Kick-off: one-joint expansion set for the small hobby robot

Our customer sells hobby robot kits online, mostly to parents and school clubs. Owners want to add one powered joint to a robot that they already have. We will make a micro servo bracket expansion set: a servo with the brackets, horns and fasteners that turn it into a joint, sent as loose pieces for the buyer to join by hand with one small cross-head screwdriver. Plan for 20,000 sets a year. It is a low-priced add-on, so cost matters a great deal.

The joint must:
- swing 180 degrees, and turn 60 degrees in 0.10 s at 4.8 V
- stall at 0.177 N m on 4.8 V and 0.216 N m on 6 V
- hold 0.25 kg at the face that carries the next link, for as long as the robot stands
- keep that face within 25 mm of the output axis, and measure no more than 50 mm along the axis
- survive short stalls, since children will block it; stripped gears are the return that the customer fears most.

The whole set may weigh 25 g. It travels in a padded letter, so no loose piece may lie thicker than 20 mm.

It must fit what exists. The robot's parts join with 3 mm push rivets in 3.2 mm holes on an 8 mm grid. Its controller gives 4.8 to 6 V, at most 1 A a port, and a 0.5 to 2.5 ms pulse at 50 Hz, on three 0.64 mm pins at 2.54 mm pitch. The servo will also be sold loose for frames with a 23.0 x 12.5 mm opening and two 2 mm fasteners 27.8 mm apart. In those frames the output axis lies 8.6 mm from one fastener, and the horns have 20 teeth, 4.8 mm across, with an M2 screw.

Use is indoors and dry. We are a small-parts shop: we mould, press sheet and cut gears. Our finest gear hob is module 0.3, and assembly is by hand with small presses and jigs.

---

**What the joint has to carry**

- Payload: 0.25 kg x 9.81 x 0.022 m = 0.054 N m with the face 22 mm from the axis.
- Stall at 6 V: 0.216 N m, or 0.216 / 0.022 = 10 N at that face. This sizes the teeth, screws and rivets.
- Speed: 60 degrees in 0.10 s is 100 rpm.

**1. Four gear stages inside a 12 mm wide case**

A bought brushed motor, 10 x 8 x 12 mm, runs at 26,000 rpm on 4.8 V, so the ratio must be about 260. The case is 12.2 wide with 1.05 walls, which limits a wheel to about 10 mm. At module 0.3 that is 31 teeth, 9.58 over the tips. Three stages of 7:31, 8:31 and 8:31 give only 66:1, a quarter of the torque. A fourth stage of 8:31 brings 257.7:1.

The wheels stand alternately on the output axis and on a middle pin 5.85 mm away, with the motor 5.7 mm beyond. The motor pinion has seven teeth for room: with eight, the can's flat would lie 15.7 mm from the output axis, and the wall stands at 15.65.

Pinions this small would be undercut, so they are shifted by 0.55 (0.6 for seven teeth) and the wheels by as much the other way. The centres stay standard, and one hob cuts every gear.

**2. Metal teeth, because stalls are certain**

At stall the last mesh carries 0.216 / 0.00465 = 46 N. Acetal gears would be cheaper, but one tooth would see about 46 / (3.8 x 0.3 x 0.35) = 115 MPa, and acetal yields near 65. The pinions are brass and the wheels 7075 aluminium. Faces grow toward the output: 0.7, 0.9, 1.3 and 3.8 mm.

A pinion cut in one piece with its wheel would leave the hob no way out. Each is therefore hobbed alone, and the pinion's 2.64 stub is pressed into the wheel's 2.6 seat. Gears run with 0.03 on the diameter, and each stack has 0.2 of end play.

**3. Bearings, stops and feedback**

The output gear's 4.97 journal runs in the top cover. Its 1.27 steel shaft runs in the middle case's deck and turns a bought potentiometer by two flats. A lug on the gear meets stops in the top cover 5 degrees beyond each end of the swing.

Motor and potentiometer stand side by side under the deck, soldered straight into one board. A foam pad, squeezed from 2.0 to 1.35 mm, presses board and motor up to the motor's seat.

**4. A yoke held at both ends**

An arm on the horn alone would be simplest. Its face, centred over the servo, would then lie 18 mm from the tower's bearing, and 10 N there would tilt the output gear with about 175 N mm, held only by a bearing 1.0 mm long (the 1.2 roof less its lead-in) and a 1.27 mm shaft. The yoke therefore spans the servo, and a 2.5 mm nylon rivet in the holder's web is its idle pivot.

Its web lies 22 mm from the axis. The holder's nearest corner sweeps 13.5 mm, which leaves 7.5 mm under the web for the lead and for rivet tips.

**5. Getting a closed yoke over a splined shaft**

The horn needs 2.7 mm of axial push, but the yoke's long leg has only 0.5 mm to move before it meets the holder. A horn fixed to the yoke could not go on. So the short leg is an open fork that slides in from the side, and a separate plate carries the horn. The plate is riveted to the fork last.

Two screws 13.6 mm apart drive the plate, with 0.216 / 0.0136 = 16 N each. The two drive rivets fill 3.0 holes instead of the grid's 3.2, so they add little play. The plate is 1.2 thick: with the yoke's 1.0 it comes within these rivets' grip of 2.1 to 3 mm.

**6. Brackets on the 8 mm grid**

Holder, yoke and plate are 5052 aluminium and weigh about 7 g. In steel of the same thickness they would weigh 21 g and take the set to about 36 g. The holder's inward flanges carry the servo's ears. Its legs and the yoke's web share a square of four holes at 8 mm, so joints chain, with a thin washer under each rivet: two 1.0 mm sheets alone fall short of the 2.1 mm grip. The set lacks these washers so far and must gain them. The holder's far leg stays clear of the swing and mounts the joint to the robot. The web holes round the pivot lie under the yoke's long leg, so they can't take rivets in this joint.

**Making**

- Three case parts: moulded ABS. Bearing and pin seats are reamed in one jig per part, because moulding alone won't hold gear centres.
- Horns: moulded nylon.
- Gears: turned and hobbed; the output gear's spline is broached.
- Shaft and pin: hardened, ground 420 stainless wire.
- Holder, yoke and plate: stamped. The holder's ear holes are drilled after bending, since one lies beside a bend.
- Label and foam pad: die-cut.
- Board: FR4, etched and reflow-soldered, with the controller, the motor's bridge and a small resistor that measures the motor's current.
- Bought: motor, potentiometer, screws, push rivets, plug and contacts.
- Lead: flat, three cores, gripped in a notch at the case's end.

**Assembly in the shop**

1. Press the motor pinion onto the motor and the other pinions into their wheels. Ream the bores of those three again, since pressing closes them.
2. Press the middle pin into the empty middle case. Stand the output shaft through the deck on an anvil.
3. Stack the three gears and press the output gear onto the shaft, its lug clocked to the flats.
4. Grease the teeth and press on the top cover.
5. From below, snap in the potentiometer, push in the motor, and solder in the board, its lead already attached.
6. Fit the bottom cover with its pad, drive four screws and apply the label.

**Assembly by the buyer**

1. Slide the servo into the holder's open side, lead trailing, and rivet the ears.
2. Slide the yoke on and fit the pivot rivet.
3. Screw the double horn to the plate, plug in to centre the servo, push the horn on and drive its screw.
4. Rivet plate to yoke.

Horns and brackets come off again for service. The gears sit under a pressed cover, so a worn servo is replaced whole.

**Check against the brief**

- Swing of 180 degrees: met, with the lead led out toward the holder's far leg; the stops stand at 95 degrees each way.
- 60 degrees in 0.10 s: likely missed. 26,000 / 257.7 = 101 rpm, which leaves almost nothing for friction. The motor needs a faster winding, chosen once the train's drag is measured; it will draw more at stall.
- Stall torque: to be tested with the faster winding and the fuse. The present motor's ideal 1.3 N mm at 4.8 V (4.8 V / 2,723 rad/s x 0.74 A) becomes 0.336 N m, so the train must pass 53 percent. At 6 V the current limit leaves a winding 10 percent faster 0.9 A x 1.76 N mm/A / 1.1 = 1.44 N mm, or 0.371 N m at the output, of which the train must pass 58 percent.
- 0.25 kg held: to be tested for motor heat. It takes 0.054 N m, against 0.06 expected to be lasting.
- Face within 25 mm: met, 22.
- 50 mm along the axis: met, 42.4 over pivot and horn screw heads.
- 25 g: met by estimate, about 22.
- 20 mm packed thickness: met; the yoke is thickest at 16.4.
- 1 A a port: to be tested on reversals and with the faster winding. The controller limits the motor to 0.9 A, which with 5 mA for the electronics makes 0.905 A. Without the limit a steady stall would take 6 V / 6.5 ohm = 0.92 A now, but a winding 10 percent faster, of fewer and thicker turns, would take 0.92 x 1.1 x 1.1 = 1.1 A. Sudden reversals would take more, since the turning motor's own voltage then adds to the supply: nearly 12 V / 6.5 ohm = 1.8 A.
- Fit to loose-servo frames: met when the servo enters from under the frame; the case is 22.8 x 12.2 for an opening of 23.0 x 12.5, the ear holes are 27.8 apart with the axis 8.6 from one, and the spline has 20 teeth, 4.8 across, with an M2 thread. From above it is missed in a closed opening, because the 1.2 mm lead can't pass beside the case. Micro servos commonly have their lead at that end, so we would keep the outlet and have the loose servo's sales page ask for entry from under, or for a notch in the frame. The customer must agree to that first, and is still to be asked.
- Robot's grid and plug: met, with 3.2 holes at 8 mm and three ways at 2.54 mm.
- Pulse control, and joining by hand with one screwdriver: to be tested. The 1.4 mm screws are ordered with the M2's recess, since their usual smaller one would call for a second driver.
- Short stalls: to be tested, but with a harder third pinion than the brass one drawn. Contact stress in the last mesh is estimated at 750 MPa, and half-hard brass begins to yield at about 1.8 x 310 = 560 MPa, so even short stalls will dent it and long stalls will wear it. A steel pinion would press harder on the aluminium wheel, which must be worked out with it.
- Low cost: not costed. Parts, tools and hand assembly must be priced for 20,000 sets a year before release.

Weak spots: there is no brake, so the joint drops when power goes; the customer is still to be asked whether it may. Gear play at the output is estimated at 1.5 degrees. There are no seals, nor does dry indoor use call for any, and no fuse; the robot must cut the supply. But a blocked motor makes up to 6 V x 0.9 A = 5.4 W of heat, which the port lets through and which could burn a child. The controller therefore switches off a motor that stays blocked, after a time that a heat test must still set. The resettable fuse that the board must carry in case that fails, at the cost of a little torque, is still missing: its rating can be chosen only with the winding, and the same test must show that it also trips at 4.8 V.

The model that follows has neither the faster winding, the fuse, the harder pinion nor the washers yet. All four hold up the set's release, as do the pricing, the tests named above and the customer's answer on the brake; the answer on the lead holds up only the loose servo.

design.py (build123d, millimetres) builds the pieces and their assembly, and ends with product, the parts list, where each made piece names the folder of its shop programs. Part 1 of 2:

FILE: design.py
"""Micro servo bracket expansion set: a metal-geared micro servo, its holder and yoke, horns and push rivets.

The set is put together as the joint that it makes; the pieces that this leaves over lie beside it.
Servo pieces use the servo's frame: z along the output axis from the base, the lead's end toward +x.
"""

import math
from collections import namedtuple

from build123d import *


# ---- Servo case
CASE_L, CASE_W, CASE_H, TOWER_TOP = 22.8, 12.2, 22.5, 28.5
AXIS_END = 6.1  # output axis to the near end of the case
CASE_X = AXIS_END - CASE_L / 2
WALL, DRAFT, CORNER, EDGE_R = 1.05, 0.5, 0.6, 0.3
SEAM_LOW, SEAM_HIGH = 4.7, 15.8
TOWER_D, TOWER_ROOM_D = 11.9, 10.0
DOME_D, DOME_ROOM_D = 5.6, 3.7
EAR_SPAN, EAR_Z, EAR_T, EAR_R = 32.5, 18.5, 2.5, 0.8
EAR_PITCH, EAR_HOLE, EAR_SLOT = 27.8, 2.0, 1.1  # the slender rivets fill their holes
EAR_X = (CASE_X - EAR_PITCH / 2, CASE_X + EAR_PITCH / 2)
LABEL_L, LABEL_H, LABEL_T, LABEL_Z, LABEL_R = 21.4, 10.2, 0.1, 10.2, 0.5

# ---- Inside of the case
DECK_LOW, DECK_TOP, SPIGOT_PLAY = 14.9, 16.3, 0.03
POCKET_PLAY = 0.11  # a side, at the mouth; the draft all but closes it at the deck
MOTOR_SEAT = 15.2  # the motor's face lies in a recess of the deck
POT_SEAT, SEAT_RIB_X = 13.7, 3.2  # the potentiometer's face lies on two crossed ribs under the deck
RIB_GAP = 6.0  # between the two ribs that part motor and potentiometer
WHEEL_ROOM_D = 10.25  # walls and posts are scalloped round the wheels
BOSS_D, PIN_BOSS_TOP, GUIDE_TOP, LEAD_IN = 3.0, 16.5, 18.6, 0.3
# The seats of pin, shaft, journal and motor are reamed in one jig for each case part, which holds their centres to 0.02.
PIN_SEAT, PIN_SEAT_TOP, SHAFT_BEARING, JOURNAL_BEARING = 1.15, 27.8, 1.3, 5.0
RUN_PLAY, PRESS = 0.03, 0.02  # on the diameter
ROOF, DOME_CEILING, STOP_ARC, OVERTRAVEL = 1.2, 25.8, 35, 5
SCREW_INSET, POST_D, GROOVE_D, FOOT_D = 1.65, 2.7, 1.25, 3.8
SCREW_D, SCREW_L, SCREW_HEAD_D, SCREW_HEAD_H = 1.0, 18.0, 1.8, 0.6
SCREW_HOLE, SCREW_PILOT, PILOT_DEPTH, SINK_D, SINK_DEPTH = 1.15, 0.8, 3.5, 1.95, 0.7
SCREWS = [(CASE_X + i * (CASE_L / 2 - SCREW_INSET), j * (CASE_W / 2 - SCREW_INSET)) for i in (-1, 1) for j in (-1, 1)]

# ---- Gear train, 7:31 and three times 8:31, 257.7 in all; teeth and plain bearings are greased once
# Contact ratios are 1.20 in the first stage and 1.27 in the others, and 1.12 or more with all bearing play taken up.
MODULE, BACKLASH = 0.3, 0.02  # the first two stages are no finer than the others, so that one hob cuts them all
Gear = namedtuple("Gear", "module teeth shift tip backlash angle", defaults=(20,))
MOTOR_PINION, FIRST_WHEEL = Gear(MODULE, 7, 0.6, 2.94, 0), Gear(MODULE, 31, -0.6, 9.55, BACKLASH)
PINION, WHEEL = Gear(MODULE, 8, 0.55, 3.24, 0), Gear(MODULE, 31, -0.55, 9.58, BACKLASH)
SPLINE = Gear(0.22, 20, 0, 4.8, 0, 30)  # micro servo spline, 20 teeth, 4.8 across
PIN_X = -MODULE * (WHEEL.teeth + PINION.teeth) / 2
MOTOR_X = PIN_X - MODULE * (FIRST_WHEEL.teeth + MOTOR_PINION.teeth) / 2

# A pinion's teeth are turned down to a stub, whose lands are pressed into its wheel's reamed seat; the bore is then reamed once more.
# Each of the two stacks has 0.2 of end play, and with all of it taken up neighbouring wheels are 0.4 or more apart.
STUB_SEAT, STUB_PRESS, SLEEVE_D, PIN_BORE = 2.6, 0.04, 1.96, 1.2
Cluster = namedtuple("Cluster", "wheel z face length bore sleeve")
FIRST = Cluster(FIRST_WHEEL, z=16.55, face=0.7, length=3.1, bore=PIN_BORE, sleeve=0)
SECOND = Cluster(WHEEL, z=18.0, face=0.9, length=3.55, bore=SHAFT_BEARING, sleeve=1.65)
THIRD = Cluster(WHEEL, z=19.7, face=1.3, length=6.0, bore=PIN_BORE, sleeve=0)
MOTOR_PINION_Z, MOTOR_PINION_L, MOTOR_PINION_BORE = 16.3, 1.7, 0.985
PIN_D, PIN_Z, PIN_L = PIN_BORE - RUN_PLAY, 14.4, 13.2  # pressed to the floor of its lower seat; the top cover is pressed over its tip
SHAFT_D, SHAFT_L, FLATS_AF, FLATS_L = SHAFT_BEARING - RUN_PLAY, 14.1, 1.0, 3.2
NOSE_L, NOSE_DROP = 0.5, 0.1  # tapered ends of pin and shaft

# ---- Output gear, heights from its underside
OUTPUT_Z, SPLINE_TIP = 21.6, 32.5
OUTPUT_L = SPLINE_TIP - OUTPUT_Z
JOURNAL_D, ROOF_CHAMFER, SPLINE_L = JOURNAL_BEARING - RUN_PLAY, 0.2, 3.5
RELIEF_D, RELIEF_W = 3.8, 0.4  # the spline runs out in a groove at the tower's top
OUTPUT_FACE, COLLAR_D, COLLAR_L = 3.8, 5.9, 1.8
THREAD_D, THREAD_L, TAP_DRILL, TAP_DRILL_L = 2.0, 4.0, 1.6, 5.0  # M2 horn screw
SOCKET_D, SOCKET_L = SHAFT_D - PRESS, 3.0  # the shaft is pressed to this hole's floor
LUG_R, LUG_ARC, LUG_FILLET = 4.05, 40, 0.75  # meets a stop in the top cover, past each end of the swing
SHAFT_Z = OUTPUT_Z + SOCKET_L - SHAFT_L

# ---- Motor, potentiometer and board
MOTOR_D, MOTOR_AF, MOTOR_L, MOTOR_CAP, MOTOR_SHAFT = 10.0, 8.0, 12.0, 2.0, 1.0
MOTOR_BOSS_D, MOTOR_BOSS_H, MOTOR_BEARING, TAG_Y = 4.0, 0.7, 1.02, 3.5
POT_D, POT_TAIL, POT_H, POT_LEG_X, POT_LEG_PITCH = 9.9, 6.35, 3.6, -5.8, 2.0
POT_FLOAT = 0.25  # of its rotor, each way: more than the output's end play, so that thrust goes to deck and roof
HOOK_Y, HOOK_W, HOOK_T, HOOK_BARB, HOOK_PLAY, WINDOW_W = 3.5, 2.0, 0.45, 0.3, 0.05, 1.1  # its two hooks snap through windows in the deck
LEDGE_W, LEDGE_DROP = 0.6, 0.1  # the barbs catch on ledges, sunk so that they have room to spring out
BOARD_L, BOARD_W, BOARD_T, BOARD_CUT = 20.4, 9.8, 0.8, 2.2
BOARD_Z = MOTOR_SEAT - MOTOR_L - BOARD_T
BOARD_PLAY = 0.35  # above and below: the board goes where the motor's length puts it
LEG_W, LEG_T, LEG_HOLE, LEG_PROUD, BOARD_EYE = 0.8, 0.3, 1.1, 0.5, 4.4
PEG_Y, PEG_Z, PEG_W, PEG_NOTCH = 4.5, 1.4, 1.04, 1.2  # two pegs pilot the board before the leads enter it
FOAM_L, FOAM_W, FOAM_T, FOAM_R = 7.0, 5.0, 2.0, 1.0  # squeezed by a third under the board, it holds the motor on its seat
RIB_X = (MOTOR_X + MOTOR_AF / 2 - POT_TAIL) / 2
RIB_T = -POT_TAIL - MOTOR_X - MOTOR_AF / 2 - 2 * POCKET_PLAY

# ---- Lead and plug (three ways at 2.54 pitch, for 0.64 square pins)
WIRE_D, PAD_X, PAD_PITCH = 1.2, 3.3, 1.3
NOTCH_W, NOTCH_H = 3 * WIRE_D + 0.2, WIRE_D - 0.2  # the case screws squeeze the lead's insulation in the notch
NOTCH_Z, LEAD_Z = SEAM_LOW - NOTCH_H, SEAM_LOW - NOTCH_H / 2
PLUG_L, PLUG_W, PLUG_H, PLUG_PITCH = 14.0, 7.9, 2.6, 2.54

# ---- Horns, heights from the outer face
HORN_HUB_D, HORN_H, ARM_ROOT_W, ARM_TIP_D, ARM_REACH = 6.9, 4.6, 5.4, 4.0, 16.3
HORN_HOLE, HORN_SCREW_HOLE, SOCKET_DEPTH, SOCKET_CREST_D = 1.0, 2.2, 2.7, 4.2
HORN_HOLES = [4.8 + 2.0 * k for k in range(6)]
ARM_T, RECESS_D, RECESS_DEPTH = 2.0, 4.6, 1.0
CROSS = 1.9  # across the recess of both the M2 and the 1.4 mm screws, so that one driver turns them all
HORN_FACE = SPLINE_TIP + HORN_H - SOCKET_DEPTH

# ---- Sheet pieces, on the 8 mm toy-brick grid
SHEET, BEND_R, GRID, RIVET_HOLE, CENTRE_HOLE = 1.0, 1.0, 8.0, 3.2, 2.5
HOLDER_L, HOLDER_W = 39.4, 13.6
HOLDER_H, CASE_PLAY = 22.8, 0.2  # legs, their holes and the flanges' lengths
HOLDER_Z = EAR_Z - HOLDER_H
FLANGE_TIPS = (GRID + CASE_X - CASE_L / 2 - CASE_PLAY, GRID + AXIS_END + CASE_PLAY)
YOKE_W, YOKE_SPAN, YOKE_RING, SHOULDER = 16.4, 37.0, 16.0, 6.3  # the ring's centre is 16 from the long leg
YOKE_REACH, LEG_CORNER, PIVOT_HOLE = 22.0, 4.0, 2.7
FORK_D, FORK_END, FORK_CORNER = 7.6, 1.6, 1.5  # the short leg's fork and holes
RIB_PITCH, RIB_R, RIB_DEPTH = 6.0, 1.0, 0.4
RING_R = GRID / math.sqrt(2)
PLATE_W, PLATE_L, PLATE_CORNER, PLATE_EYE, PLATE_HOLE, RIVET_ROW = 16.4, 24.2, 4.0, 7.4, 1.45, 12.0
PLATE_T = 1.2  # with the yoke it makes 2.2, within the stout rivets' grip of 2.1 to 3
DRIVE_HOLE = 3.0  # the two rivets that drive the yoke fill their holes
PLATE_SCREWS = (HORN_HOLES[1], HORN_HOLES[4])  # the double horn takes the first on both arms, the single horn both on one
PLATE_Z = HORN_FACE - ARM_T - PLATE_T
IDLE_Z = PLATE_Z - YOKE_SPAN  # outer face of the long leg, which runs 0.5 clear of the holder

# Holes as (across, along, diameter). On the yoke's legs and the plate, along runs from the axis toward the web.
HOLDER_GRID_HOLES = [(i * GRID, j * GRID, RIVET_HOLE) for i in (-0.5, 0.5) for j in (-1.5, -0.5, 0.5, 1.5)]
HOLDER_CENTRE_HOLES = [(0, -GRID, RIVET_HOLE), (0, GRID, CENTRE_HOLE)]
HOLDER_LEG_HOLES = [(0, 0, CENTRE_HOLE), *[(i * GRID, j * GRID, RIVET_HOLE) for i in (-0.5, 0.5) for j in (-0.5, 0.5)]]
RING = [(RING_R * math.cos(k * math.pi / 4), RING_R * math.sin(k * math.pi / 4), RIVET_HOLE) for k in range(8)]
RIVET_PAIR = [(i * GRID, RIVET_ROW, DRIVE_HOLE) for i in (-0.5, 0.5)]
WEB_HOLES = [(0, 0, CENTRE_HOLE), *RING]
LONG_LEG_HOLES = [(0, 0, PIVOT_HOLE), *RING, *RIVET_PAIR]
SHORT_LEG_HOLES = [*RIVET_PAIR, *[(0, r, RIVET_HOLE) for r in PLATE_SCREWS]]
PLATE_HOLES = [(0, 0, PLATE_EYE), *RIVET_PAIR, (0, PLATE_SCREWS[1], PLATE_HOLE),
               *[(i * PLATE_SCREWS[0], j * PLATE_SCREWS[0], PLATE_HOLE) for i, j in ((1, 0), (0, 1), (-1, 0), (0, -1))]]

# ---- Push rivets
Rivet = namedtuple("Rivet", "d length flange_d flange_t head_d head_h stem lift")
STOUT = Rivet(3.0, 4.5, 4.7, 0.8, 6.3, 1.6, 1.7, 2.0)
WHITE = Rivet(3.0, 5.5, 4.7, 0.8, 6.3, 1.6, 1.7, 2.0)
SLENDER = Rivet(2.0, 5.4, 4.8, 0.8, 4.8, 0.7, 1.1, 2.2)
PIVOT = Rivet(2.5, 4.0, 4.2, 0.6, 4.4, 0.9, 1.3, 1.5)
SPREAD, PIVOT_FLOAT = 0.3, 0.1

AXIS_H, SWING, POSE = 28.0, 180, -45

# The lead drops inside the yoke's swing (x, z), then lies in a coil (x, y, z, roll: 0 on edge, 90 flat).
LEAD_DROP = [(9.8, 20.5), (8.3, 16.8), (4, 15), (-6, 13.5), (-13, 11), (-16, 5.5), (-11, 0.6)]
LEAD_COIL = [(-2, 4.2, 0.6, 90), (6, 4.8, 1.4, 45), (14, 5.4, 2.4, 0), (24, 5, 4.5, 0), (33, 6.6, 3.6, 0), (41, 11.6, 1.8, 0), (44.3, 20, 1.8, 0),
             (40.4, 27.6, 1.8, 0), (31, 31, 1.8, 0), (22, 29.2, 1.8, 0), (14.4, 24, 1.8, 0), (12, 17.6, 1.8, 0), (15.4, 11.5, 2.8, 0), (24.4, 8.6, 4.5, 0),
             (34, 9.6, 3.6, 0), (40.3, 14, 1.8, 0), (42, 20, 1.8, 0), (38.5, 26.3, 1.8, 0), (30.5, 29.2, 1.8, 0), (22.5, 27.3, 1.8, 0), (16.3, 22.5, 3, 0),
             (14.5, 15.5, 5.8, 0), (18.5, 7, 7.6, 0), (28, 3, 7.2, 0), (37.3, 7.2, 7, -20), (40.4, 17.5, 5.2, -50), (35.5, 26.9, 5.2, -50),
             (27.5, 32, 5.6, -30), (21, 30, 5.4, -50), (19.5, 24, 4.4, -80)]

UP = (Align.CENTER, Align.CENTER, Align.MIN)
DOWN = (Align.CENTER, Align.CENTER, Align.MAX)


def level(z):
    return Plane.XY.offset(z)


def polar(r, angle):
    return r * math.cos(angle), r * math.sin(angle)


def root_d(gear):
    return gear.module * (gear.teeth - 2.5 + 2 * gear.shift)


def toothed(gear):
    """Outline of an involute gear with a tooth on +x."""
    pressure = math.radians(gear.angle)
    base = gear.module * gear.teeth / 2 * math.cos(pressure)
    root, tip, pitch = root_d(gear) / 2, gear.tip / 2, 2 * math.pi / gear.teeth
    foot = max(base, root)
    flank = [foot + (tip - foot) * share for share in (0, 0.1, 0.3, 0.6, 1)]

    def half(r):
        roll = math.acos(base / r)
        thick = math.pi / 2 + 2 * gear.shift * math.tan(pressure) - gear.backlash / gear.module
        return thick / gear.teeth + math.tan(pressure) - pressure - math.tan(roll) + roll

    with BuildLine(mode=Mode.PRIVATE) as tooth:
        for side in (-1, 1):
            for radii in (flank[:3], flank[2:]):
                ThreePointArc(*[polar(r, side * half(r)) for r in radii])
            if foot > root:
                Line(polar(root, side * half(foot)), polar(foot, side * half(foot)))
        ThreePointArc(polar(tip, -half(tip)), (tip, 0), polar(tip, half(tip)))
        ThreePointArc(polar(root, half(foot)), polar(root, pitch / 2), polar(root, pitch - half(foot)))
    with BuildSketch(mode=Mode.PRIVATE) as outline:
        make_face([edge.rotate(Axis.Z, 360 * k / gear.teeth) for k in range(gear.teeth) for edge in tooth.edges()])
    return outline.sketch


def flatted(d, across):
    """A round with two flats, which face +x and -x."""
    with BuildSketch(mode=Mode.PRIVATE) as outline:
        Circle(d / 2)
        Rectangle(across, d + 1, mode=Mode.INTERSECT)
    return outline.sketch


def sector(inner, outer, start, arc):
    """A part of a ring, from the angle start through arc."""
    with BuildSketch(mode=Mode.PRIVATE) as outline:
        with BuildLine():
            near, far = (CenterArc((0, 0), r, start, arc) for r in (inner, outer))
            Line(near @ 0, far @ 0)
            Line(near @ 1, far @ 1)
        make_face()
    return outline.sketch


def case_plan(length=CASE_L, corner=CORNER):
    with BuildSketch(mode=Mode.PRIVATE) as plan:
        with Locations((CASE_X, 0)):
            RectangleRounded(length, CASE_W, corner)
    return plan.sketch


def pocket_plan():
    """The inside of the lower case, eased round the motor, with a groove in each corner for a screw."""
    with BuildSketch(mode=Mode.PRIVATE) as plan:
        with Locations((CASE_X, 0)):
            RectangleRounded(CASE_L - 2 * WALL, CASE_W - 2 * WALL, GROOVE_D / 2)
        with Locations((MOTOR_X, 0)):
            add(flatted(MOTOR_D + 2 * POCKET_PLAY, MOTOR_AF + 2 * POCKET_PLAY))
        with Locations(*SCREWS):
            Circle(GROOVE_D / 2)
    return plan.sketch


def room_plan(play=0.0):
    """The inside of the top cover, between its four screw posts."""
    with BuildSketch(mode=Mode.PRIVATE) as plan:
        with Locations((CASE_X, 0)):
            Rectangle(CASE_L - 2 * (WALL + play), CASE_W - 2 * (WALL + play))
        with Locations(*SCREWS):
            Circle(POST_D / 2 + play, mode=Mode.SUBTRACT)
        with Locations((0, 0), (PIN_X, 0)):
            Circle(WHEEL_ROOM_D / 2 - play)
    return plan.sketch


def tower_plan(tower, dome):
    with BuildSketch(mode=Mode.PRIVATE) as plan:
        Circle(tower / 2)
        with Locations((PIN_X, 0)):
            Circle(dome / 2)
    return plan.sketch


def make_bottom_cover():
    with BuildPart() as cover:
        with BuildSketch(level(SEAM_LOW)):
            add(case_plan())
        extrude(amount=-SEAM_LOW, taper=DRAFT)
        fillet(cover.edges().group_by(Axis.Z)[0], EDGE_R / 2)
        extrude(level(SEAM_LOW) * pocket_plan(), WALL - SEAM_LOW, taper=DRAFT, mode=Mode.SUBTRACT)
        with BuildSketch(level(WALL)):  # corner pads take the screws' heads
            with Locations(*SCREWS):
                Circle(FOOT_D / 2)
            with Locations((CASE_X, 0)):
                Rectangle(CASE_L - WALL, CASE_W - WALL, mode=Mode.INTERSECT)
        extrude(amount=BOARD_Z - BOARD_PLAY - WALL)
        with Locations((AXIS_END, 0, NOTCH_Z)):
            Box(3 * WALL, NOTCH_W, SEAM_LOW, align=UP, mode=Mode.SUBTRACT)  # notch that grips the lead
        with Locations(*SCREWS):
            Cylinder(SCREW_HOLE / 2, SEAM_LOW, align=UP, mode=Mode.SUBTRACT)
            Cylinder(SINK_D / 2, SINK_DEPTH, align=UP, mode=Mode.SUBTRACT)
    return cover.part


def make_middle_case():
    with BuildPart() as case:
        with BuildSketch(level(SEAM_LOW)):
            add(case_plan())
        extrude(amount=SEAM_HIGH - SEAM_LOW, taper=DRAFT)
        with BuildSketch(level(SEAM_HIGH)):  # the deck is the top cover's spigot
            add(room_plan(SPIGOT_PLAY))
        extrude(amount=DECK_TOP - SEAM_HIGH)
        chamfer(case.edges().group_by(Axis.Z)[-1], 0.2)
        with BuildSketch(level(SEAM_LOW)):  # pockets for motor and potentiometer, with a rib from each side between them
            add(pocket_plan())
            with Locations(*[(RIB_X, side * (RIB_GAP + CASE_W) / 2) for side in (-1, 1)]):
                Rectangle(RIB_T, CASE_W, mode=Mode.SUBTRACT)
        extrude(amount=DECK_LOW - SEAM_LOW, taper=DRAFT, mode=Mode.SUBTRACT)
        with BuildSketch(level(DECK_LOW)):
            with Locations((MOTOR_X, 0)):
                add(flatted(MOTOR_D, MOTOR_AF))
        extrude(amount=MOTOR_SEAT - DECK_LOW, taper=15, mode=Mode.SUBTRACT)
        for start, end in ((MOTOR_X - MOTOR_AF / 2 - POCKET_PLAY, RIB_X - RIB_T / 2 - LEAD_IN), (RIB_X + RIB_T / 2 + LEAD_IN, AXIS_END - WALL)):
            with BuildSketch(level(SEAM_LOW)):  # lead-in of each pocket
                with Locations(((start + end) / 2, 0)):
                    Rectangle(end - start + 2 * LEAD_IN, CASE_W - 2 * (WALL - LEAD_IN))
            extrude(amount=1.5 * LEAD_IN, taper=45, mode=Mode.SUBTRACT)
        tongue, tongue_z = CASE_W / 2 - WALL - SPIGOT_PLAY - RIB_GAP / 2, BOARD_Z + BOARD_T + BOARD_PLAY
        with Locations(*[(RIB_X, side * (RIB_GAP + tongue) / 2, SEAM_LOW) for side in (-1, 1)]):
            Box(RIB_T, tongue, SEAM_LOW - tongue_z, align=DOWN)  # tongues pilot the bottom cover
        chamfer(case.edges().group_by(Axis.Z)[0].filter_by(Axis.X), LEAD_IN)
        with BuildSketch(level(PEG_Z)):
            with Locations(*[(RIB_X, side * PEG_Y) for side in (-1, 1)]):
                RectangleRounded(RIB_T, PEG_W, 0.35)
        extrude(amount=tongue_z + LEAD_IN - PEG_Z)
        chamfer(case.edges().group_by(Axis.Z)[0], LEAD_IN)
        with BuildSketch(level(DECK_LOW)):  # bosses of pin and shaft, and the ribs that tie them to the walls
            with Locations((PIN_X, 0), (0, 0)):
                Circle(BOSS_D / 2)
            with Locations((PIN_X, 0)):
                Rectangle(AXIS_END - WALL / 2 - PIN_X, WALL, align=(Align.MIN, Align.CENTER))
            with Locations((SEAT_RIB_X, 0)):
                Rectangle(WALL, CASE_W - WALL)
        extrude(amount=POT_SEAT - DECK_LOW)
        with Locations((PIN_X, 0, DECK_TOP)):
            Cylinder(BOSS_D / 2, PIN_BOSS_TOP - DECK_TOP, align=UP)
        with BuildSketch(level(DECK_TOP)):  # a guide between two of the top cover's posts clocks it before the pin enters
            with Locations((SCREWS[0][0], 0)):
                Rectangle(WALL, CASE_W - 2 * (SCREW_INSET + SPIGOT_PLAY) - POST_D - 0.04)
        extrude(amount=GUIDE_TOP - DECK_TOP, taper=DRAFT)
        chamfer(case.edges().group_by(Axis.Z)[-1].filter_by(Axis.X), 2 * LEAD_IN)
        with Locations((PIN_X, 0, PIN_BOSS_TOP)):
            CounterSinkHole(PIN_SEAT / 2, PIN_SEAT / 2 + 0.15, PIN_BOSS_TOP - PIN_Z)
        with Locations((0, 0, DECK_TOP)):
            CounterSinkHole(SHAFT_BEARING / 2, SHAFT_BEARING / 2 + 0.1)
        with Locations((MOTOR_X, 0, MOTOR_SEAT)):
            Hole(MOTOR_BOSS_D / 2)
            Cone(MOTOR_BOSS_D / 2 + 0.15, MOTOR_BOSS_D / 2, 0.15, align=UP, mode=Mode.SUBTRACT)
        with Locations(*[(0, side * (HOOK_Y - WINDOW_W / 2), DECK_LOW) for side in (-1, 1)]):
            Box(HOOK_W + 2 * HOOK_PLAY, WINDOW_W, DECK_TOP - DECK_LOW, align=UP, mode=Mode.SUBTRACT)
        with Locations(*[(0, side * (HOOK_Y + LEDGE_W / 2), DECK_TOP) for side in (-1, 1)]):
            Box(HOOK_W + 2 * HOOK_PLAY, LEDGE_W, LEDGE_DROP, align=DOWN, mode=Mode.SUBTRACT)
        with Locations(*SCREWS):
            Hole(SCREW_HOLE / 2, CASE_H)
    return case.part


def make_top_cover():
    ceiling = TOWER_TOP - ROOF
    with BuildPart() as cover:
        extrude(level(EAR_Z) * case_plan(), CASE_H - EAR_Z, taper=DRAFT)
        fillet(cover.edges().group_by(Axis.Z)[-1], EDGE_R / 2)
        extrude(level(EAR_Z) * case_plan(), SEAM_HIGH - EAR_Z, taper=DRAFT)
        extrude(level(EAR_Z) * case_plan(EAR_SPAN, EAR_R), EAR_T, taper=DRAFT)
        extrude(level(CASE_H) * tower_plan(TOWER_D, DOME_D), TOWER_TOP - CASE_H, taper=DRAFT)
        fillet(cover.edges().group_by(Axis.Z)[-1], EDGE_R)
        with BuildSketch(level(EAR_Z)):  # slotted holes for the slender rivets
            for x, side in zip(EAR_X, (-1, 1)):
                with Locations((x, 0)):
                    Circle(EAR_HOLE / 2)
                with Locations((x + side * EAR_HOLE, 0)):
                    Rectangle(2 * EAR_HOLE, EAR_SLOT)
        extrude(amount=EAR_T, mode=Mode.SUBTRACT)
        extrude(level(SEAM_HIGH) * room_plan(), CASE_H - WALL - SEAM_HIGH, taper=DRAFT, mode=Mode.SUBTRACT)
        extrude(level(CASE_H - WALL) * tower_plan(TOWER_ROOM_D, DOME_ROOM_D), ceiling - CASE_H + WALL, taper=DRAFT, mode=Mode.SUBTRACT)
        with Locations((PIN_X, 0, DOME_CEILING)):  # upper seat of the middle pin
            Cylinder(DOME_ROOM_D / 2, ceiling - DOME_CEILING, align=UP)
            Cylinder(PIN_SEAT / 2, PIN_SEAT_TOP - DOME_CEILING, align=UP, mode=Mode.SUBTRACT)
            Cone(PIN_SEAT / 2 + LEAD_IN, PIN_SEAT / 2, LEAD_IN, align=UP, mode=Mode.SUBTRACT)
        stop = (SWING + LUG_ARC) / 2 + OVERTRAVEL
        with BuildSketch(level(DOME_CEILING)) as stops:  # stops for the output gear's lug, tied to wall and ceiling
            for start in (stop, -stop - STOP_ARC):
                add(sector(COLLAR_D / 2 + 0.1, TOWER_ROOM_D / 2 + 0.1, start, STOP_ARC))
            fillet(stops.vertices().sort_by_distance((0, 0, 0))[:4], LUG_FILLET)
        extrude(amount=ceiling - DOME_CEILING)
        with Locations((0, 0, ceiling)):
            Cylinder(JOURNAL_BEARING / 2, ROOF, align=UP, mode=Mode.SUBTRACT)
            Cone(JOURNAL_BEARING / 2 + ROOF_CHAMFER, JOURNAL_BEARING / 2, ROOF_CHAMFER, align=UP, mode=Mode.SUBTRACT)
        with Locations(*[(x, y, SEAM_HIGH) for x, y in SCREWS]):
            Cylinder(SCREW_PILOT / 2, PILOT_DEPTH, align=UP, mode=Mode.SUBTRACT)
    return cover.part


def make_label():
    with BuildPart() as label:
        with BuildSketch():
            RectangleRounded(LABEL_L, LABEL_H, LABEL_R)
        extrude(amount=LABEL_T)
    return label.part


def make_motor_pinion():
    with BuildPart() as pinion:
        extrude(toothed(MOTOR_PINION), MOTOR_PINION_L)
        Hole(MOTOR_PINION_BORE / 2)
    return pinion.part


def cluster_wheel(cluster):
    with BuildPart() as wheel:
        extrude(toothed(cluster.wheel), cluster.face)
        with Locations((0, 0, cluster.face)):
            CounterSinkHole(STUB_SEAT / 2, STUB_SEAT / 2 + 0.05)
    return wheel.part


def cluster_pinion(cluster):
    with BuildPart() as pinion:
        extrude(toothed(PINION), cluster.length)
        with BuildSketch():
            Circle(PINION.tip)
            Circle((STUB_SEAT + STUB_PRESS) / 2, mode=Mode.SUBTRACT)
        extrude(amount=cluster.face, mode=Mode.SUBTRACT)
        if cluster.sleeve:  # it stands on the deck, past the first wheel's rim
            Cylinder(SLEEVE_D / 2, cluster.sleeve, align=DOWN)
        Hole(cluster.bore / 2)
    return pinion.part


def make_first_wheel():
    return cluster_wheel(FIRST)


def make_first_pinion():
    return cluster_pinion(FIRST)


def make_second_wheel():
    return cluster_wheel(SECOND)


def make_second_pinion():
    return cluster_pinion(SECOND)


def make_third_wheel():
    return cluster_wheel(THIRD)


def make_third_pinion():
    return cluster_pinion(THIRD)


def make_output_gear():
    with BuildPart() as gear:
        extrude(toothed(WHEEL), OUTPUT_FACE)
        with BuildSketch(level(OUTPUT_FACE)) as collar:  # the collar bears under the tower's roof, and carries the lug
            Circle(COLLAR_D / 2)
            add(sector(JOURNAL_D / 2, LUG_R, -LUG_ARC / 2, LUG_ARC))
            fillet(collar.vertices().group_by(Axis.X)[-2], LUG_FILLET)
        extrude(amount=COLLAR_L)
        Cylinder(JOURNAL_D / 2, OUTPUT_L - SPLINE_L - RELIEF_W, align=UP)
        chamfer(gear.edges().group_by(Axis.Z)[-1], (JOURNAL_D - SPLINE.tip) / 2)
        Cylinder(RELIEF_D / 2, OUTPUT_L - SPLINE_L, align=UP)
        extrude(level(OUTPUT_L - SPLINE_L) * toothed(SPLINE), SPLINE_L)
        with BuildSketch(Plane.XZ):  # lead-in for the top cover and the horn
            with Locations((SPLINE.tip / 2 - LEAD_IN, OUTPUT_L)):
                Polygon((0, 0), (1, -1), (1, 0), align=None)
        revolve(axis=Axis.Z, mode=Mode.SUBTRACT)
        with Locations((0, 0, OUTPUT_L)):
            CounterBoreHole(TAP_DRILL / 2, THREAD_D / 2, THREAD_L, TAP_DRILL_L)
        Cylinder(SOCKET_D / 2, SOCKET_L, align=UP, mode=Mode.SUBTRACT)
        Cone(SOCKET_D / 2 + 0.1, SOCKET_D / 2, 0.1, align=UP, mode=Mode.SUBTRACT)
    return gear.part


def pin_outline(d, length):
    """Radius and height along a ground pin with a taper at each end."""
    return [(d / 2 - NOSE_DROP, 0), (d / 2, NOSE_L), (d / 2, length - NOSE_L), (d / 2 - NOSE_DROP, length)]


def make_output_shaft():
    with BuildPart() as shaft:
        with BuildSketch(Plane.XZ):
            Polygon((0, 0), *pin_outline(SHAFT_D, SHAFT_L), (0, SHAFT_L), align=None)
        revolve(axis=Axis.Z)
        with Locations(*[(side * (FLATS_AF + SHAFT_D) / 2, 0) for side in (-1, 1)]):
            Box(SHAFT_D, SHAFT_D, FLATS_L, align=UP, mode=Mode.SUBTRACT)  # flats that turn the potentiometer
    return shaft.part


def make_middle_pin():
    with BuildPart() as pin:
        with BuildSketch(Plane.XZ):
            Polygon((0, 0), *pin_outline(PIN_D, PIN_L), (0, PIN_L), align=None)
        revolve(axis=Axis.Z)
    return pin.part


def make_board():
    with BuildPart() as board:
        with BuildSketch() as outline:
            with Locations((CASE_X, 0)):
                Rectangle(BOARD_L, BOARD_W)
            chamfer(outline.vertices(), BOARD_CUT)
            with Locations((MOTOR_X, 0)):
                Circle(BOARD_EYE / 2, mode=Mode.SUBTRACT)
            with Locations(*[(MOTOR_X, k * TAG_Y) for k in (-1, 1)], *[(POT_LEG_X, k * POT_LEG_PITCH) for k in (-1, 0, 1)]):
                Circle(LEG_HOLE / 2, mode=Mode.SUBTRACT)
            with Locations(*[(RIB_X, side * (PEG_Y + 1)) for side in (-1, 1)]):
                SlotCenterToCenter(2, PEG_NOTCH, rotation=90, mode=Mode.SUBTRACT)
        extrude(amount=BOARD_T)
    return board.part


def make_motor_pad():
    with BuildPart() as pad:
        with BuildSketch():
            RectangleRounded(FOAM_L, FOAM_W, FOAM_R)
        extrude(amount=FOAM_T)
    return pad.part


def make_motor_can():
    """The front face lies on z = 0."""
    with BuildPart() as can:
        extrude(flatted(MOTOR_D, MOTOR_AF), MOTOR_CAP - MOTOR_L)
        fillet(can.edges().group_by(Axis.Z)[-1], 0.4)
        Cylinder(MOTOR_BOSS_D / 2, MOTOR_BOSS_H, align=UP)
        with Locations((0, 0, -1)):
            Cylinder(3.3, MOTOR_L, align=DOWN, mode=Mode.SUBTRACT)
        Hole(MOTOR_BEARING / 2)
    return can.part


def make_motor_cap():
    with BuildPart() as cap:
        extrude(level(-MOTOR_L) * flatted(MOTOR_D, MOTOR_AF), MOTOR_CAP)
        with Locations((0, 0, -MOTOR_L)):
            Cylinder(MOTOR_BOSS_D / 2, MOTOR_BOSS_H, align=DOWN)
            with GridLocations(0, 2 * TAG_Y, 1, 2):
                Box(LEG_W, LEG_T, BOARD_T + LEG_PROUD, align=DOWN)  # solder tags
            Cylinder(MOTOR_BEARING / 2, MOTOR_CAP, align=UP, mode=Mode.SUBTRACT)
        chamfer(cap.edges().group_by(Axis.Z)[0].filter_by(Axis.Y), LEAD_IN)
    return cap.part


def make_motor_rotor():
    with BuildPart() as rotor:
        with Locations((0, 0, 0.2 - MOTOR_L)):
            Cylinder(MOTOR_SHAFT / 2, MOTOR_L - 0.2 + MOTOR_PINION_Z + MOTOR_PINION_L - MOTOR_SEAT, align=UP)
        with Locations((0, 0, -1.05)):
            Cylinder(1.2, MOTOR_L - MOTOR_CAP - 1.1, align=DOWN)
        with Locations((0, 0, -1.8)):
            Cylinder(3.1, 6.0, align=DOWN)
    return rotor.part


def make_pot_body():
    """The face that seats under the deck lies on z = 0."""
    with BuildPart() as pot:
        with BuildSketch():
            Circle(POT_D / 2)
            Rectangle(POT_TAIL, POT_D, align=(Align.MAX, Align.CENTER))
        extrude(amount=-POT_H)
        with Locations((0, 0, -POT_H / 2)):
            Cylinder(4.0, 1.0 + 2 * POT_FLOAT, mode=Mode.SUBTRACT)
        Hole(2.03)
        with Locations(*[(POT_LEG_X, k * POT_LEG_PITCH, -POT_H) for k in (-1, 0, 1)]):
            Box(LEG_T, LEG_W, POT_SEAT - POT_H - BOARD_Z + LEG_PROUD, align=DOWN)
        chamfer(pot.edges().group_by(Axis.Z)[0].filter_by(Axis.X), LEAD_IN)
        catch, back, barb = DECK_TOP + HOOK_PLAY - POT_SEAT, HOOK_Y - HOOK_T, HOOK_Y + HOOK_BARB
        with BuildSketch(Plane.YZ):
            Polygon((back, 0), (HOOK_Y, 0), (HOOK_Y, catch), (barb, catch), (barb, catch + 0.1), (back + 0.3, catch + 0.9), (back, catch + 0.9), align=None)
            mirror(about=Plane.YZ)
        extrude(amount=HOOK_W / 2, both=True)
    return pot.part


def make_pot_rotor():
    """Its slot slides on the shaft's flats."""
    with BuildPart() as rotor:
        with Locations((0, 0, -POT_H / 2)):
            Cylinder(2.0, POT_H - 2 * POT_FLOAT)
            Cylinder(3.8, 1.0)
        extrude(flatted(SHAFT_BEARING, FLATS_AF), -POT_H, mode=Mode.SUBTRACT)
        with Locations((0, 0, -POT_FLOAT)):
            Cone(FLATS_AF / 2 - 0.05, SHAFT_BEARING / 2 + 0.2, 0.4, align=DOWN, mode=Mode.SUBTRACT)
    return rotor.part


def make_plug_housing():
    """The wires enter at x = 0, the pins at the far end."""
    with BuildPart() as housing:
        Box(PLUG_L, PLUG_W, PLUG_H, align=(Align.MIN, Align.CENTER, Align.MIN))
        chamfer(housing.edges().filter_by(Axis.X).group_by(Axis.Z)[0], 0.5)  # keyed corners
        with Locations(*[(0, k * PLUG_PITCH, PLUG_H / 2) for k in (-1, 0, 1)]):
            Box(PLUG_L - 1, 1.6, 1.6, align=(Align.MIN, Align.CENTER, Align.CENTER), mode=Mode.SUBTRACT)
            Box(2 * PLUG_L, 1.0, 1.0, mode=Mode.SUBTRACT)
            with Locations((8.0, 0, 0)):
                Box(2.4, 1.4, PLUG_H, align=UP, mode=Mode.SUBTRACT)  # latch windows
    return housing.part


def make_plug_contact():
    with BuildPart() as contact:
        with Locations((PLUG_L - 1, 0, PLUG_H / 2)):
            Box(10.0, 1.6, 1.6, align=(Align.MAX, Align.CENTER, Align.CENTER))
            Box(12.0, 0.64, 0.64, mode=Mode.SUBTRACT)
    return contact.part


def horn(arms):
    with BuildPart() as piece:
        with BuildSketch():
            tip = ARM_REACH - ARM_TIP_D / 2
            for side in (1, -1)[:arms]:
                corners = [(0, -ARM_ROOT_W / 2), (tip, -ARM_TIP_D / 2), (tip, ARM_TIP_D / 2), (0, ARM_ROOT_W / 2)]
                Polygon(*[(side * x, side * y) for x, y in corners], align=None)
                with Locations((side * tip, 0)):
                    Circle(ARM_TIP_D / 2)
                with Locations(*[(side * x, 0) for x in HORN_HOLES]):
                    Circle(HORN_HOLE / 2, mode=Mode.SUBTRACT)
        extrude(amount=ARM_T)
        with BuildSketch():
            Circle(HORN_HUB_D / 2)
        extrude(amount=HORN_H, taper=DRAFT)
        fillet(piece.edges().group_by(Axis.Z)[-1], 0.2)
        with BuildSketch(level(HORN_H)):  # socket for the 20-tooth spline
            add(toothed(SPLINE))
            Circle(SOCKET_CREST_D / 2)
        extrude(amount=-SOCKET_DEPTH, mode=Mode.SUBTRACT)
        with Locations((0, 0, HORN_H)):
            Cone(SPLINE.tip / 2 - 0.4, SPLINE.tip / 2 + 0.1, 0.5, align=DOWN, mode=Mode.SUBTRACT)
        Cylinder(RECESS_D / 2, RECESS_DEPTH, align=UP, mode=Mode.SUBTRACT)
        Hole(HORN_SCREW_HOLE / 2)
    return piece.part


def make_single_horn():
    return horn(1)


def make_double_horn():
    return horn(2)


def punched(holes):
    with BuildSketch(mode=Mode.PRIVATE) as pattern:
        for x, y, d in holes:
            with Locations((x, y)):
                Circle(d / 2)
    return pattern.sketch


def make_holder():
    """The web's outer face lies on z = 0; the pivot hole is at +x."""
    with BuildPart() as holder:
        with BuildSketch(Plane.XZ):
            with Locations((0, HOLDER_H / 2)):
                RectangleRounded(HOLDER_L, HOLDER_H, BEND_R + SHEET)
                RectangleRounded(HOLDER_L - 2 * SHEET, HOLDER_H - 2 * SHEET, BEND_R, mode=Mode.SUBTRACT)
            with Locations((sum(FLANGE_TIPS) / 2, HOLDER_H)):
                Rectangle(FLANGE_TIPS[1] - FLANGE_TIPS[0], 4 * SHEET, mode=Mode.SUBTRACT)
        extrude(amount=HOLDER_W / 2, both=True)
        with BuildSketch(Plane.XY.rotated((0, 0, -90))):
            add(punched(HOLDER_GRID_HOLES + HOLDER_CENTRE_HOLES))
        extrude(amount=SHEET, mode=Mode.SUBTRACT)
        with BuildSketch(Plane.YZ):  # either leg takes the web of another yoke
            with Locations((0, HOLDER_H / 2)):
                add(punched(HOLDER_LEG_HOLES))
        extrude(amount=HOLDER_L, both=True, mode=Mode.SUBTRACT)
        with Locations(*[(GRID + x, 0, HOLDER_H) for x in EAR_X]):
            Hole(EAR_HOLE / 2, 2 * SHEET)
    return holder.part


def yoke_form(inset, depth, width):
    """All that lies under the yoke's outer face (inset 0) or its inner face (inset SHEET), ribs pressed in."""
    left, right, slant = -YOKE_RING + inset, YOKE_SPAN - YOKE_RING - inset, SHOULDER - inset * (2 - math.sqrt(2))
    with BuildPart(mode=Mode.PRIVATE) as form:
        with BuildSketch(Plane.XZ) as section:
            Polygon((left, -depth), (right, -depth), (right, -inset - slant), (right - slant, -inset),
                    (left + slant, -inset), (left, -inset - slant), align=None)
            fillet(section.vertices().filter_by(lambda v: v.Y > -depth + 1), BEND_R + SHEET - inset)
        extrude(amount=width / 2, both=True)
        for side, x in ((-1, -YOKE_RING), (1, YOKE_SPAN - YOKE_RING)):
            shoulder = Plane((x - side * SHOULDER / 2, 0, -SHOULDER / 2), x_dir=(0, 1, 0), z_dir=(side, 0, 1))
            with Locations(shoulder.offset(RIB_R - RIB_DEPTH)), GridLocations(RIB_PITCH, 0, 2, 1):
                Cylinder(RIB_R + inset, 3 * SHOULDER, rotation=(90, 0, 0), mode=Mode.SUBTRACT)
    return form.part


def make_yoke():
    """The web's outer face lies on z = 0 about its ring of holes; the long leg is at -x."""
    depth, split = YOKE_REACH + YOKE_W / 2, YOKE_SPAN / 2 - YOKE_RING
    side_view = Plane.YZ.offset(split).shift_origin((split, 0, -YOKE_REACH))
    with BuildPart() as yoke:
        add(yoke_form(0, depth, YOKE_W))
        add(yoke_form(SHEET, depth + 1, YOKE_W + 2), mode=Mode.SUBTRACT)
        fillet(yoke.edges().filter_by(Axis.X).group_by(Axis.Z)[0].group_by(Axis.X)[0], LEG_CORNER)
        with BuildSketch(side_view):  # the short leg forks round the horn's hub
            with Locations((0, -FORK_END)):
                Rectangle(2 * YOKE_W, YOKE_W, align=(Align.CENTER, Align.MAX))
            Rectangle(FORK_D, 2 * FORK_END, align=(Align.CENTER, Align.MAX))
            Circle(FORK_D / 2)
            add(punched(SHORT_LEG_HOLES))
        extrude(amount=YOKE_SPAN, mode=Mode.SUBTRACT)
        short_leg = yoke.edges().filter_by(Axis.X).filter_by(lambda edge: edge.center().X > 0)
        fillet(short_leg.group_by(Axis.Z)[0], FORK_CORNER)
        extrude(side_view * punched(LONG_LEG_HOLES), -YOKE_SPAN, mode=Mode.SUBTRACT)
        extrude(punched(WEB_HOLES), -2 * SHEET, mode=Mode.SUBTRACT)
    return yoke.part


def make_horn_plate():
    with BuildPart() as plate:
        with BuildSketch():
            with Locations((0, (PLATE_L - PLATE_W) / 2)):
                RectangleRounded(PLATE_W, PLATE_L, PLATE_CORNER)
            add(punched(PLATE_HOLES), mode=Mode.SUBTRACT)
        extrude(amount=PLATE_T)
    return plate.part


def rivet_body(rivet, grip=None):
    """The flange bears on z = 0. With a grip it is set: its two legs fill the holes and splay from the last sheet's edge."""
    r, bore = rivet.d / 2, rivet.stem / 2
    if grip:
        leg = [(r, -grip), (r + SPREAD, 0.5 - rivet.length), (r - 0.1, -rivet.length)]
    else:
        leg = [(r, 0.6 - rivet.length), (r - 0.3, -rivet.length)]
    with BuildPart() as body:
        with BuildSketch(Plane.XZ):
            Polygon((bore, -rivet.length), *leg[::-1], (r, 0), (rivet.flange_d / 2, 0), (rivet.flange_d / 2, rivet.flange_t), (bore, rivet.flange_t), align=None)
        revolve(axis=Axis.Z)
        with Locations((0, 0, -rivet.length)):
            Box(2 * rivet.d, rivet.d / 4, 0.7 * rivet.length, align=UP, mode=Mode.SUBTRACT)
    return body.part


def rivet_pin(rivet):
    """Pushed home, its head lies on the body's flange."""
    r, rim = rivet.head_d / 2, rivet.flange_t + 0.4 * rivet.head_h
    with BuildPart() as pin:
        with BuildSketch(Plane.XZ):
            with BuildLine():
                stem = Polyline((r, rim), (r, rivet.flange_t), (rivet.stem / 2, rivet.flange_t), (rivet.stem / 2, 0.4 - rivet.length),
                                (0.3, -rivet.length), (0, -rivet.length), (0, rivet.flange_t + rivet.head_h))
                TangentArc(stem @ 1, stem @ 0, tangent=(1, 0))
            make_face()
        revolve(axis=Axis.Z)
    return pin.part


def pan_screw(d, length, head_d, head_h, point, cross=None):
    """Cross-recessed; the head bears on z = 0."""
    cross = cross or 0.55 * head_d
    with BuildPart() as screw:
        Cylinder(head_d / 2, head_h, align=UP)
        fillet(screw.edges().group_by(Axis.Z)[-1], 0.55 * head_h)
        Cylinder(d / 2, length, align=DOWN)
        chamfer(screw.edges().group_by(Axis.Z)[0], point)
        with Locations((0, 0, head_h)):
            for turn in (0, 90):
                Box(cross, cross / 4, 0.6 * head_h, rotation=(0, 0, turn), align=DOWN, mode=Mode.SUBTRACT)
    return screw.part


def make_case_screw():
    return pan_screw(SCREW_D, SCREW_L, SCREW_HEAD_D, SCREW_HEAD_H, 0.3)


def make_horn_screw():
    return pan_screw(THREAD_D, 4.0, 4.0, 1.6, 0.24, CROSS)


def make_plate_screw():
    return pan_screw(1.4, 3.0, 2.7, 1.1, 0.45, CROSS)


def meshed(gear, angle, mate, toward):
    """The angle at which mate meshes with gear; mate lies in the direction toward."""
    return toward + 180 + 180 / mate.teeth - (angle - toward) * gear.teeth / mate.teeth


def lying(rivet, x, y, turn, roll):
    """A rivet with its pin raised, resting on its head's rim and its tip."""
    lean = math.atan((rivet.head_d - rivet.d) / 2 / (rivet.length - 0.6 + rivet.flange_t + rivet.lift))
    height = rivet.d / 2 * math.cos(lean) + (rivet.length - 0.6) * math.sin(lean)
    return Location((x, y, height), (0, 0, turn)) * Rot(90 - math.degrees(lean), 0, 0) * Rot(0, 0, roll)


def wire(k, servo, plug):
    """Core k of the flat lead (-1 ground, 0 supply, 1 signal), from its pad on the board to its contact in the plug."""
    inside = [servo * Pos(PAD_X, k * PAD_PITCH, BOARD_Z + BOARD_T + WIRE_D / 2), servo * Pos(AXIS_END, k * WIRE_D, LEAD_Z)]
    points = [place.position for place in inside] + [Vector(x, LEAD_Z + k * WIRE_D, z) for x, z in LEAD_DROP]
    middle = [points[-1], *(Vector(row[:3]) for row in LEAD_COIL), plug.position]
    for before, here, after, row in zip(middle, middle[1:], middle[2:], LEAD_COIL):
        left, roll = Vector(0, 0, 1).cross(after - before).normalized(), math.radians(row[3])
        points.append(here + (left * math.sin(roll) - Vector(0, 0, math.cos(roll))) * (k * WIRE_D))
    points += [(plug * Pos(x, -k * PLUG_PITCH, PLUG_H / 2)).position for x in (-0.5, 3)]
    ways = [(after - here).normalized() + (here - before).normalized() for before, here, after in zip(points, points[1:], points[2:])]
    ways = [Vector(1, 0, 0), Vector(1, 0, 0), Vector(0, 0, -1), *ways[2:-1], *[points[-1] - points[-2]] * 2]
    return [["frame", list(point), list(way.normalized())] for point, way in zip(points, ways)]

if __name__ == "__main__":
    servo = Location((0, 0, AXIS_H), (-90, 0, 0))
    swung = servo * Rot(0, 0, POSE)
    third_angle = meshed(WHEEL, POSE, PINION, 180)
    second_angle = meshed(WHEEL, third_angle, PINION, 0)
    first_angle = meshed(WHEEL, second_angle, PINION, 180)
    motor_angle = meshed(FIRST_WHEEL, first_angle, MOTOR_PINION, 180)
    first = servo * Location((PIN_X, 0, FIRST.z), (0, 0, first_angle))
    second = servo * Location((0, 0, SECOND.z), (0, 0, second_angle))
    third = servo * Location((PIN_X, 0, THIRD.z), (0, 0, third_angle))
    motor = servo * Pos(MOTOR_X, 0, MOTOR_SEAT)
    side = servo * Location((CASE_X, -CASE_W / 2, SEAM_LOW), (90 - DRAFT, 0, 0))
    flip = Rot(180, 0, 0)
    ears = [servo * Location((x, 0, EAR_Z + EAR_T)) for x in EAR_X]
    plate_rivets = [swung * Pos(RIVET_ROW, k * GRID / 2, PLATE_Z - SHEET) * flip * Rot(0, 0, 90) for k in (-1, 1)]
    pivot = servo * Pos(0, 0, IDLE_Z - PIVOT_FLOAT) * flip
    plug = Location((24.4, 14.0, 0), (0, 0, -78))
    stout_places = [lying(STOUT, *row) for row in ((-16.7, 57.0, 0, 90), (-5.2, 57.2, 3, 0))]
    white_places = [lying(WHITE, *row) for row in ((-17.2, 71.9, 0, 0), (-7.0, 71.0, -3, 30), (3.4, 71.4, 12, 0))]
    ear_body, ear_pin = rivet_body(SLENDER, EAR_T + SHEET), rivet_pin(SLENDER)
    plate_body, stout_body, stout_pin = rivet_body(STOUT, SHEET + PLATE_T), rivet_body(STOUT), rivet_pin(STOUT)
    white_body, white_pin = rivet_body(WHITE), rivet_pin(WHITE)
    case_screw, plate_screw, contact = make_case_screw(), make_plate_screw(), make_plug_contact()

    assembly = Compound(children=[
        servo * make_middle_case(),  # Middle case-1
        servo * make_top_cover(),  # Top cover-1
        servo * make_bottom_cover(),  # Bottom cover-1
        side * Pos(0, LABEL_Z - SEAM_LOW, 0) * make_label(),  # Label-1
        *[servo * Pos(x, y, SINK_DEPTH) * flip * case_screw for x, y in SCREWS],  # Case screw
        motor * make_motor_can(),  # Motor can-1
        motor * make_motor_cap(),  # Motor cap-1
        motor * make_motor_rotor(),  # Motor rotor-1
        servo * Location((MOTOR_X, 0, MOTOR_PINION_Z), (0, 0, motor_angle)) * make_motor_pinion(),  # Motor pinion-1
        servo * Pos(0, 0, POT_SEAT) * make_pot_body(),  # Potentiometer body-1
        swung * Pos(0, 0, POT_SEAT) * make_pot_rotor(),  # Potentiometer rotor-1
        servo * Pos(0, 0, BOARD_Z) * make_board(),  # Board-1
        servo * Pos(MOTOR_X, 0, WALL) * make_motor_pad(),  # Motor pad-1
        servo * Pos(PIN_X, 0, PIN_Z) * make_middle_pin(),  # Middle pin-1
        swung * Pos(0, 0, SHAFT_Z) * make_output_shaft(),  # Output shaft-1
        first * make_first_wheel(),  # First wheel-1
        first * make_first_pinion(),  # First pinion-1
        second * make_second_wheel(),  # Second wheel-1
        second * make_second_pinion(),  # Second pinion-1
        third * make_third_wheel(),  # Third wheel-1
        third * make_third_pinion(),  # Third pinion-1
        swung * Pos(0, 0, OUTPUT_Z) * make_output_gear(),  # Output gear-1
        plug * make_plug_housing(),  # Plug housing-1
        *[plug * Pos(0, k * PLUG_PITCH, 0) * contact for k in (-1, 0, 1)],  # Plug contact
        servo * Pos(-GRID, 0, HOLDER_Z) * make_holder(),  # Holder-1
        *[place * ear_body for place in ears],  # Ear rivet
        *[place * ear_pin for place in ears],  # Ear rivet pin
        swung * Plane((YOKE_REACH, 0, IDLE_Z + YOKE_RING), x_dir=(0, 0, 1), z_dir=(1, 0, 0)).location * make_yoke(),  # Yoke-1
        pivot * rivet_body(PIVOT, HOLDER_Z + SHEET - IDLE_Z + PIVOT_FLOAT),  # Pivot rivet-1
        pivot * rivet_pin(PIVOT),  # Pivot rivet pin-1
        swung * Pos(0, 0, HORN_FACE) * flip * make_double_horn(),  # Double horn-1
        swung * Location((0, 0, PLATE_Z), (0, 0, -90)) * make_horn_plate(),  # Horn plate-1
        *[swung * Pos(k * PLATE_SCREWS[0], 0, PLATE_Z) * flip * plate_screw for k in (-1, 1)],  # Plate screw
        swung * Pos(0, 0, HORN_FACE - RECESS_DEPTH) * make_horn_screw(),  # Horn screw-1
        *[place * plate_body for place in plate_rivets],  # Plate rivet
        *[place * stout_pin for place in plate_rivets],  # Plate rivet pin
        Location((11.8, 42.7, 0), (0, 0, -1)) * make_single_horn(),  # Single horn-1
        *[place * stout_body for place in stout_places],  # Stout rivet
        *[place * Pos(0, 0, STOUT.lift) * stout_pin for place in stout_places],  # Stout rivet pin
        *[place * white_body for place in white_places],  # White rivet
        *[place * Pos(0, 0, WHITE.lift) * white_pin for place in white_places],  # White rivet pin
    ])

    def at(x, y, z, frame=servo):
        return list((frame * Pos(x, y, z)).position)

    def copies(name, count):
        return [f"{name}-{k + 1}" for k in range(count)]

    def made(name, material, finish):
        return {name: {"folder": name.lower().replace(" ", "_"), "material": material, "finish": finish}}

    def bought_rivet(name, size, colour, body_grams, pin_grams):
        unit = {"bought": f"nylon push rivet {size}, {colour}", "material": "PA6", "finish": f"{colour} plastic"}
        return {name: {**unit, "grams": body_grams, "flexible": True}, f"{name} pin": {**unit, "grams": pin_grams}}

    def spindle(name, x, z):
        return {"name": name, "type": "hinge", "on": "frame", "moves": name, "at": at(x, 0, z), "axis": ABOVE}

    def put(names, way, travel):
        return {"put": names, "from": way, "travel": travel}

    ABOVE, BELOW = [0, 1, 0], [0, -1, 0]  # along the output axis, from the spline's side and from the base
    RADIAL = [math.cos(math.radians(POSE)), 0, -math.sin(math.radians(POSE))]
    SMOKED, ALUMINIUM = "#1f1e22 plastic", "aluminium"
    MOTOR = f"brushed DC micro motor {MOTOR_D:g} x {MOTOR_AF:g} x {MOTOR_L:g}, 4.8 V, 26000 rpm, 6.5 ohm, 0.74 A stalled"
    POT = "snap-in servo potentiometer 5k linear 0.05 W, 220 deg, slotted rotor"
    PLUG = "servo plug, 3 ways at 2.54, 3 A, with crimp contacts"
    SPARES = (("Stout rivet", len(stout_places)), ("White rivet", len(white_places)))

    product = {
        "name": "Micro servo bracket expansion set",
        "yearly": 20000,
        "pieces": {
            **made("Middle case", "ABS", SMOKED), **made("Top cover", "ABS", SMOKED), **made("Bottom cover", "ABS", SMOKED),
            **made("Label", "PET", "#a557c4 plastic"),
            **made("Motor pinion", "brass C360", "brass"), **made("First pinion", "brass C360", "brass"),
            **made("Second pinion", "brass C360", "brass"), **made("Third pinion", "brass C360", "brass"),
            **made("First wheel", "aluminium 7075-T6", ALUMINIUM), **made("Second wheel", "aluminium 7075-T6", ALUMINIUM),
            **made("Third wheel", "aluminium 7075-T6", ALUMINIUM),
            **made("Output gear", "aluminium 7075-T6", ALUMINIUM),
            **made("Output shaft", "stainless steel 420", "steel"), **made("Middle pin", "stainless steel 420", "steel"),
            **made("Board", "FR4", "green plastic"), **made("Motor pad", "foam", "black foam"),
            **made("Holder", "aluminium 5052-H32", ALUMINIUM), **made("Yoke", "aluminium 5052-H32", ALUMINIUM),
            **made("Horn plate", "aluminium 5052-H32", ALUMINIUM),
            **made("Single horn", "PA6", "#16181f plastic"), **made("Double horn", "PA6", "#16181f plastic"),
            "Motor can": {"bought": MOTOR, "material": "steel", "finish": "zinc steel", "grams": 2.4},
            "Motor cap": {"bought": MOTOR, "material": "PA6", "finish": "black plastic", "grams": 0.3},
            "Motor rotor": {"bought": MOTOR, "material": "steel", "finish": "copper", "grams": 1.2},
            "Potentiometer body": {"bought": POT, "material": "PA6", "finish": "#7fc66a plastic", "grams": 0.55},
            "Potentiometer rotor": {"bought": POT, "material": "acetal (POM)", "finish": "black plastic", "grams": 0.1},
            "Plug housing": {"bought": PLUG, "material": "PA6", "finish": "black plastic", "grams": 0.2},
            "Plug contact": {"bought": PLUG, "material": "phosphor bronze", "finish": "tin", "grams": 0.06},
            "Horn screw": {"bought": "ISO7045 M2x4", "finish": "nickel"},
            "Plate screw": {"bought": "TAPPING 1.4x3", "finish": "blackened steel"},  # ordered with the M2's recess; they drive the plate in shear
            "Case screw": {"bought": "miniature thread-forming screw 1 x 18, cross recess", "material": "steel", "finish": "nickel", "grams": 0.16,
                           "threads": [{"male": True, "d": SCREW_D, "pitch": -0.4, "from": [0, 0, 5 - SCREW_L], "to": [0, 0, -SCREW_L]}]},
            **bought_rivet("Ear rivet", "2 x 5.4", "black", 0.03, 0.02),
            **bought_rivet("Pivot rivet", "2.5 x 4", "white", 0.03, 0.02),
            **bought_rivet("Plate rivet", "3 x 4.5", "black", 0.03, 0.06),
            **bought_rivet("White rivet", "3 x 5.5", "white", 0.04, 0.06),
            **bought_rivet("Stout rivet", "3 x 4.5", "black", 0.03, 0.06),
        },
        "bodies": {
            "frame": ["Holder-1"],
            "yoke": ["Output gear-1", "Output shaft-1", "Potentiometer rotor-1", "Double horn-1", "Horn screw-1", "Horn plate-1", "Yoke-1",
                     *copies("Plate screw", 2), *copies("Plate rivet", 2), *copies("Plate rivet pin", 2)],
            "third gear": ["Third wheel-1", "Third pinion-1"],
            "second gear": ["Second wheel-1", "Second pinion-1"],
            "first gear": ["First wheel-1", "First pinion-1"],
            "rotor": ["Motor rotor-1", "Motor pinion-1"],
        },
        "joins": [
            *[[f"{n} pinion-1", f"{n} wheel-1", "press"] for n in ("First", "Second", "Third")],
            ["Motor pinion-1", "Motor rotor-1", "press"],
            ["Output shaft-1", "Output gear-1", "press"],
            *[["Middle pin-1", part, "press"] for part in ("Middle case-1", "Top cover-1")],
            ["Potentiometer body-1", "Middle case-1", "snap"],
            ["Motor cap-1", "Board-1", "solder"],
            ["Potentiometer body-1", "Board-1", "solder"],
            ["Label-1", "Middle case-1", "glue"],
            ["Motor pad-1", "Bottom cover-1", "glue"],
            *[[rivet, "Holder-1", "snap"] for rivet in (*copies("Ear rivet", 2), "Pivot rivet-1")],
            *[[rivet, "Horn plate-1", "snap"] for rivet in copies("Plate rivet", 2)],
            *[[f"{name} pin-{k}", f"{name}-{k}", "press"] for name, count in (("Ear rivet", 2), ("Plate rivet", 2), ("Pivot rivet", 1)) for k in range(1, count + 1)],
        ],
        "joints": [
            {"name": "output", "type": "hinge", "on": "frame", "moves": "yoke", "at": at(0, 0, TOWER_TOP), "axis": ABOVE,
             "range": [-SWING / 2 - POSE, SWING / 2 - POSE]},
            spindle("third gear", PIN_X, THIRD.z),
            spindle("second gear", 0, SECOND.z),
            spindle("first gear", PIN_X, FIRST.z),
            spindle("rotor", MOTOR_X, MOTOR_SEAT),
        ],
        "couples": [
            {"follows": "third gear", "drive": "output", "ratio": -WHEEL.teeth / PINION.teeth, "between": ["Third pinion-1", "Output gear-1"]},
            {"follows": "second gear", "drive": "third gear", "ratio": -WHEEL.teeth / PINION.teeth, "between": ["Second pinion-1", "Third wheel-1"]},
            {"follows": "first gear", "drive": "second gear", "ratio": -WHEEL.teeth / PINION.teeth, "between": ["First pinion-1", "Second wheel-1"]},
            {"follows": "rotor", "drive": "first gear", "ratio": -FIRST_WHEEL.teeth / MOTOR_PINION.teeth, "between": ["Motor pinion-1", "First wheel-1"]},
        ],
        # At 4.8 V: stall 1.8 kg cm, a third of it for good, 60 degrees in 0.10 s.
        "drives": [{"joint": "output", "by": ["Motor can-1", "Motor rotor-1"], "rated": 0.06, "peak": 0.177, "speed": 598, "brake": False}],
        "tools": [{"on": "Yoke-1", "at": at(YOKE_REACH, 0, IDLE_Z + YOKE_RING, swung), "payload_kg": 0.25}],
        # Rail V+: 4.8 to 6 V from the host's four AA cells, 1 A at stall at most, by the red core; return by the brown core.
        # Rail +3V3: regulator U2 on the board, 5 mA for controller U1 and the potentiometer.
        # Motor: bridge Q1 to Q4 (3 A; Q5 and Q6 shift the upper gates to V+), tags soldered into the board. Potentiometer: U1's analogue input, legs soldered in.
        # Limits: U1 reads the motor's current over R1 in the bridge's return, holds it to 0.9 A, and switches off a motor that stays blocked.
        # Command: a 0.5 to 2.5 ms pulse at 50 Hz on the orange core to U1. No brake, fan, fuse or stop button: the host cuts V+.
        # The three cores are one flat lead, drawn core by core
        "cables": [{"d": WIRE_D, "finish": colour, "through": wire(k, servo, plug)}
                   for k, colour in ((-1, "#56302c plastic"), (0, "#b3201c plastic"), (1, "#e08a1e plastic"))],
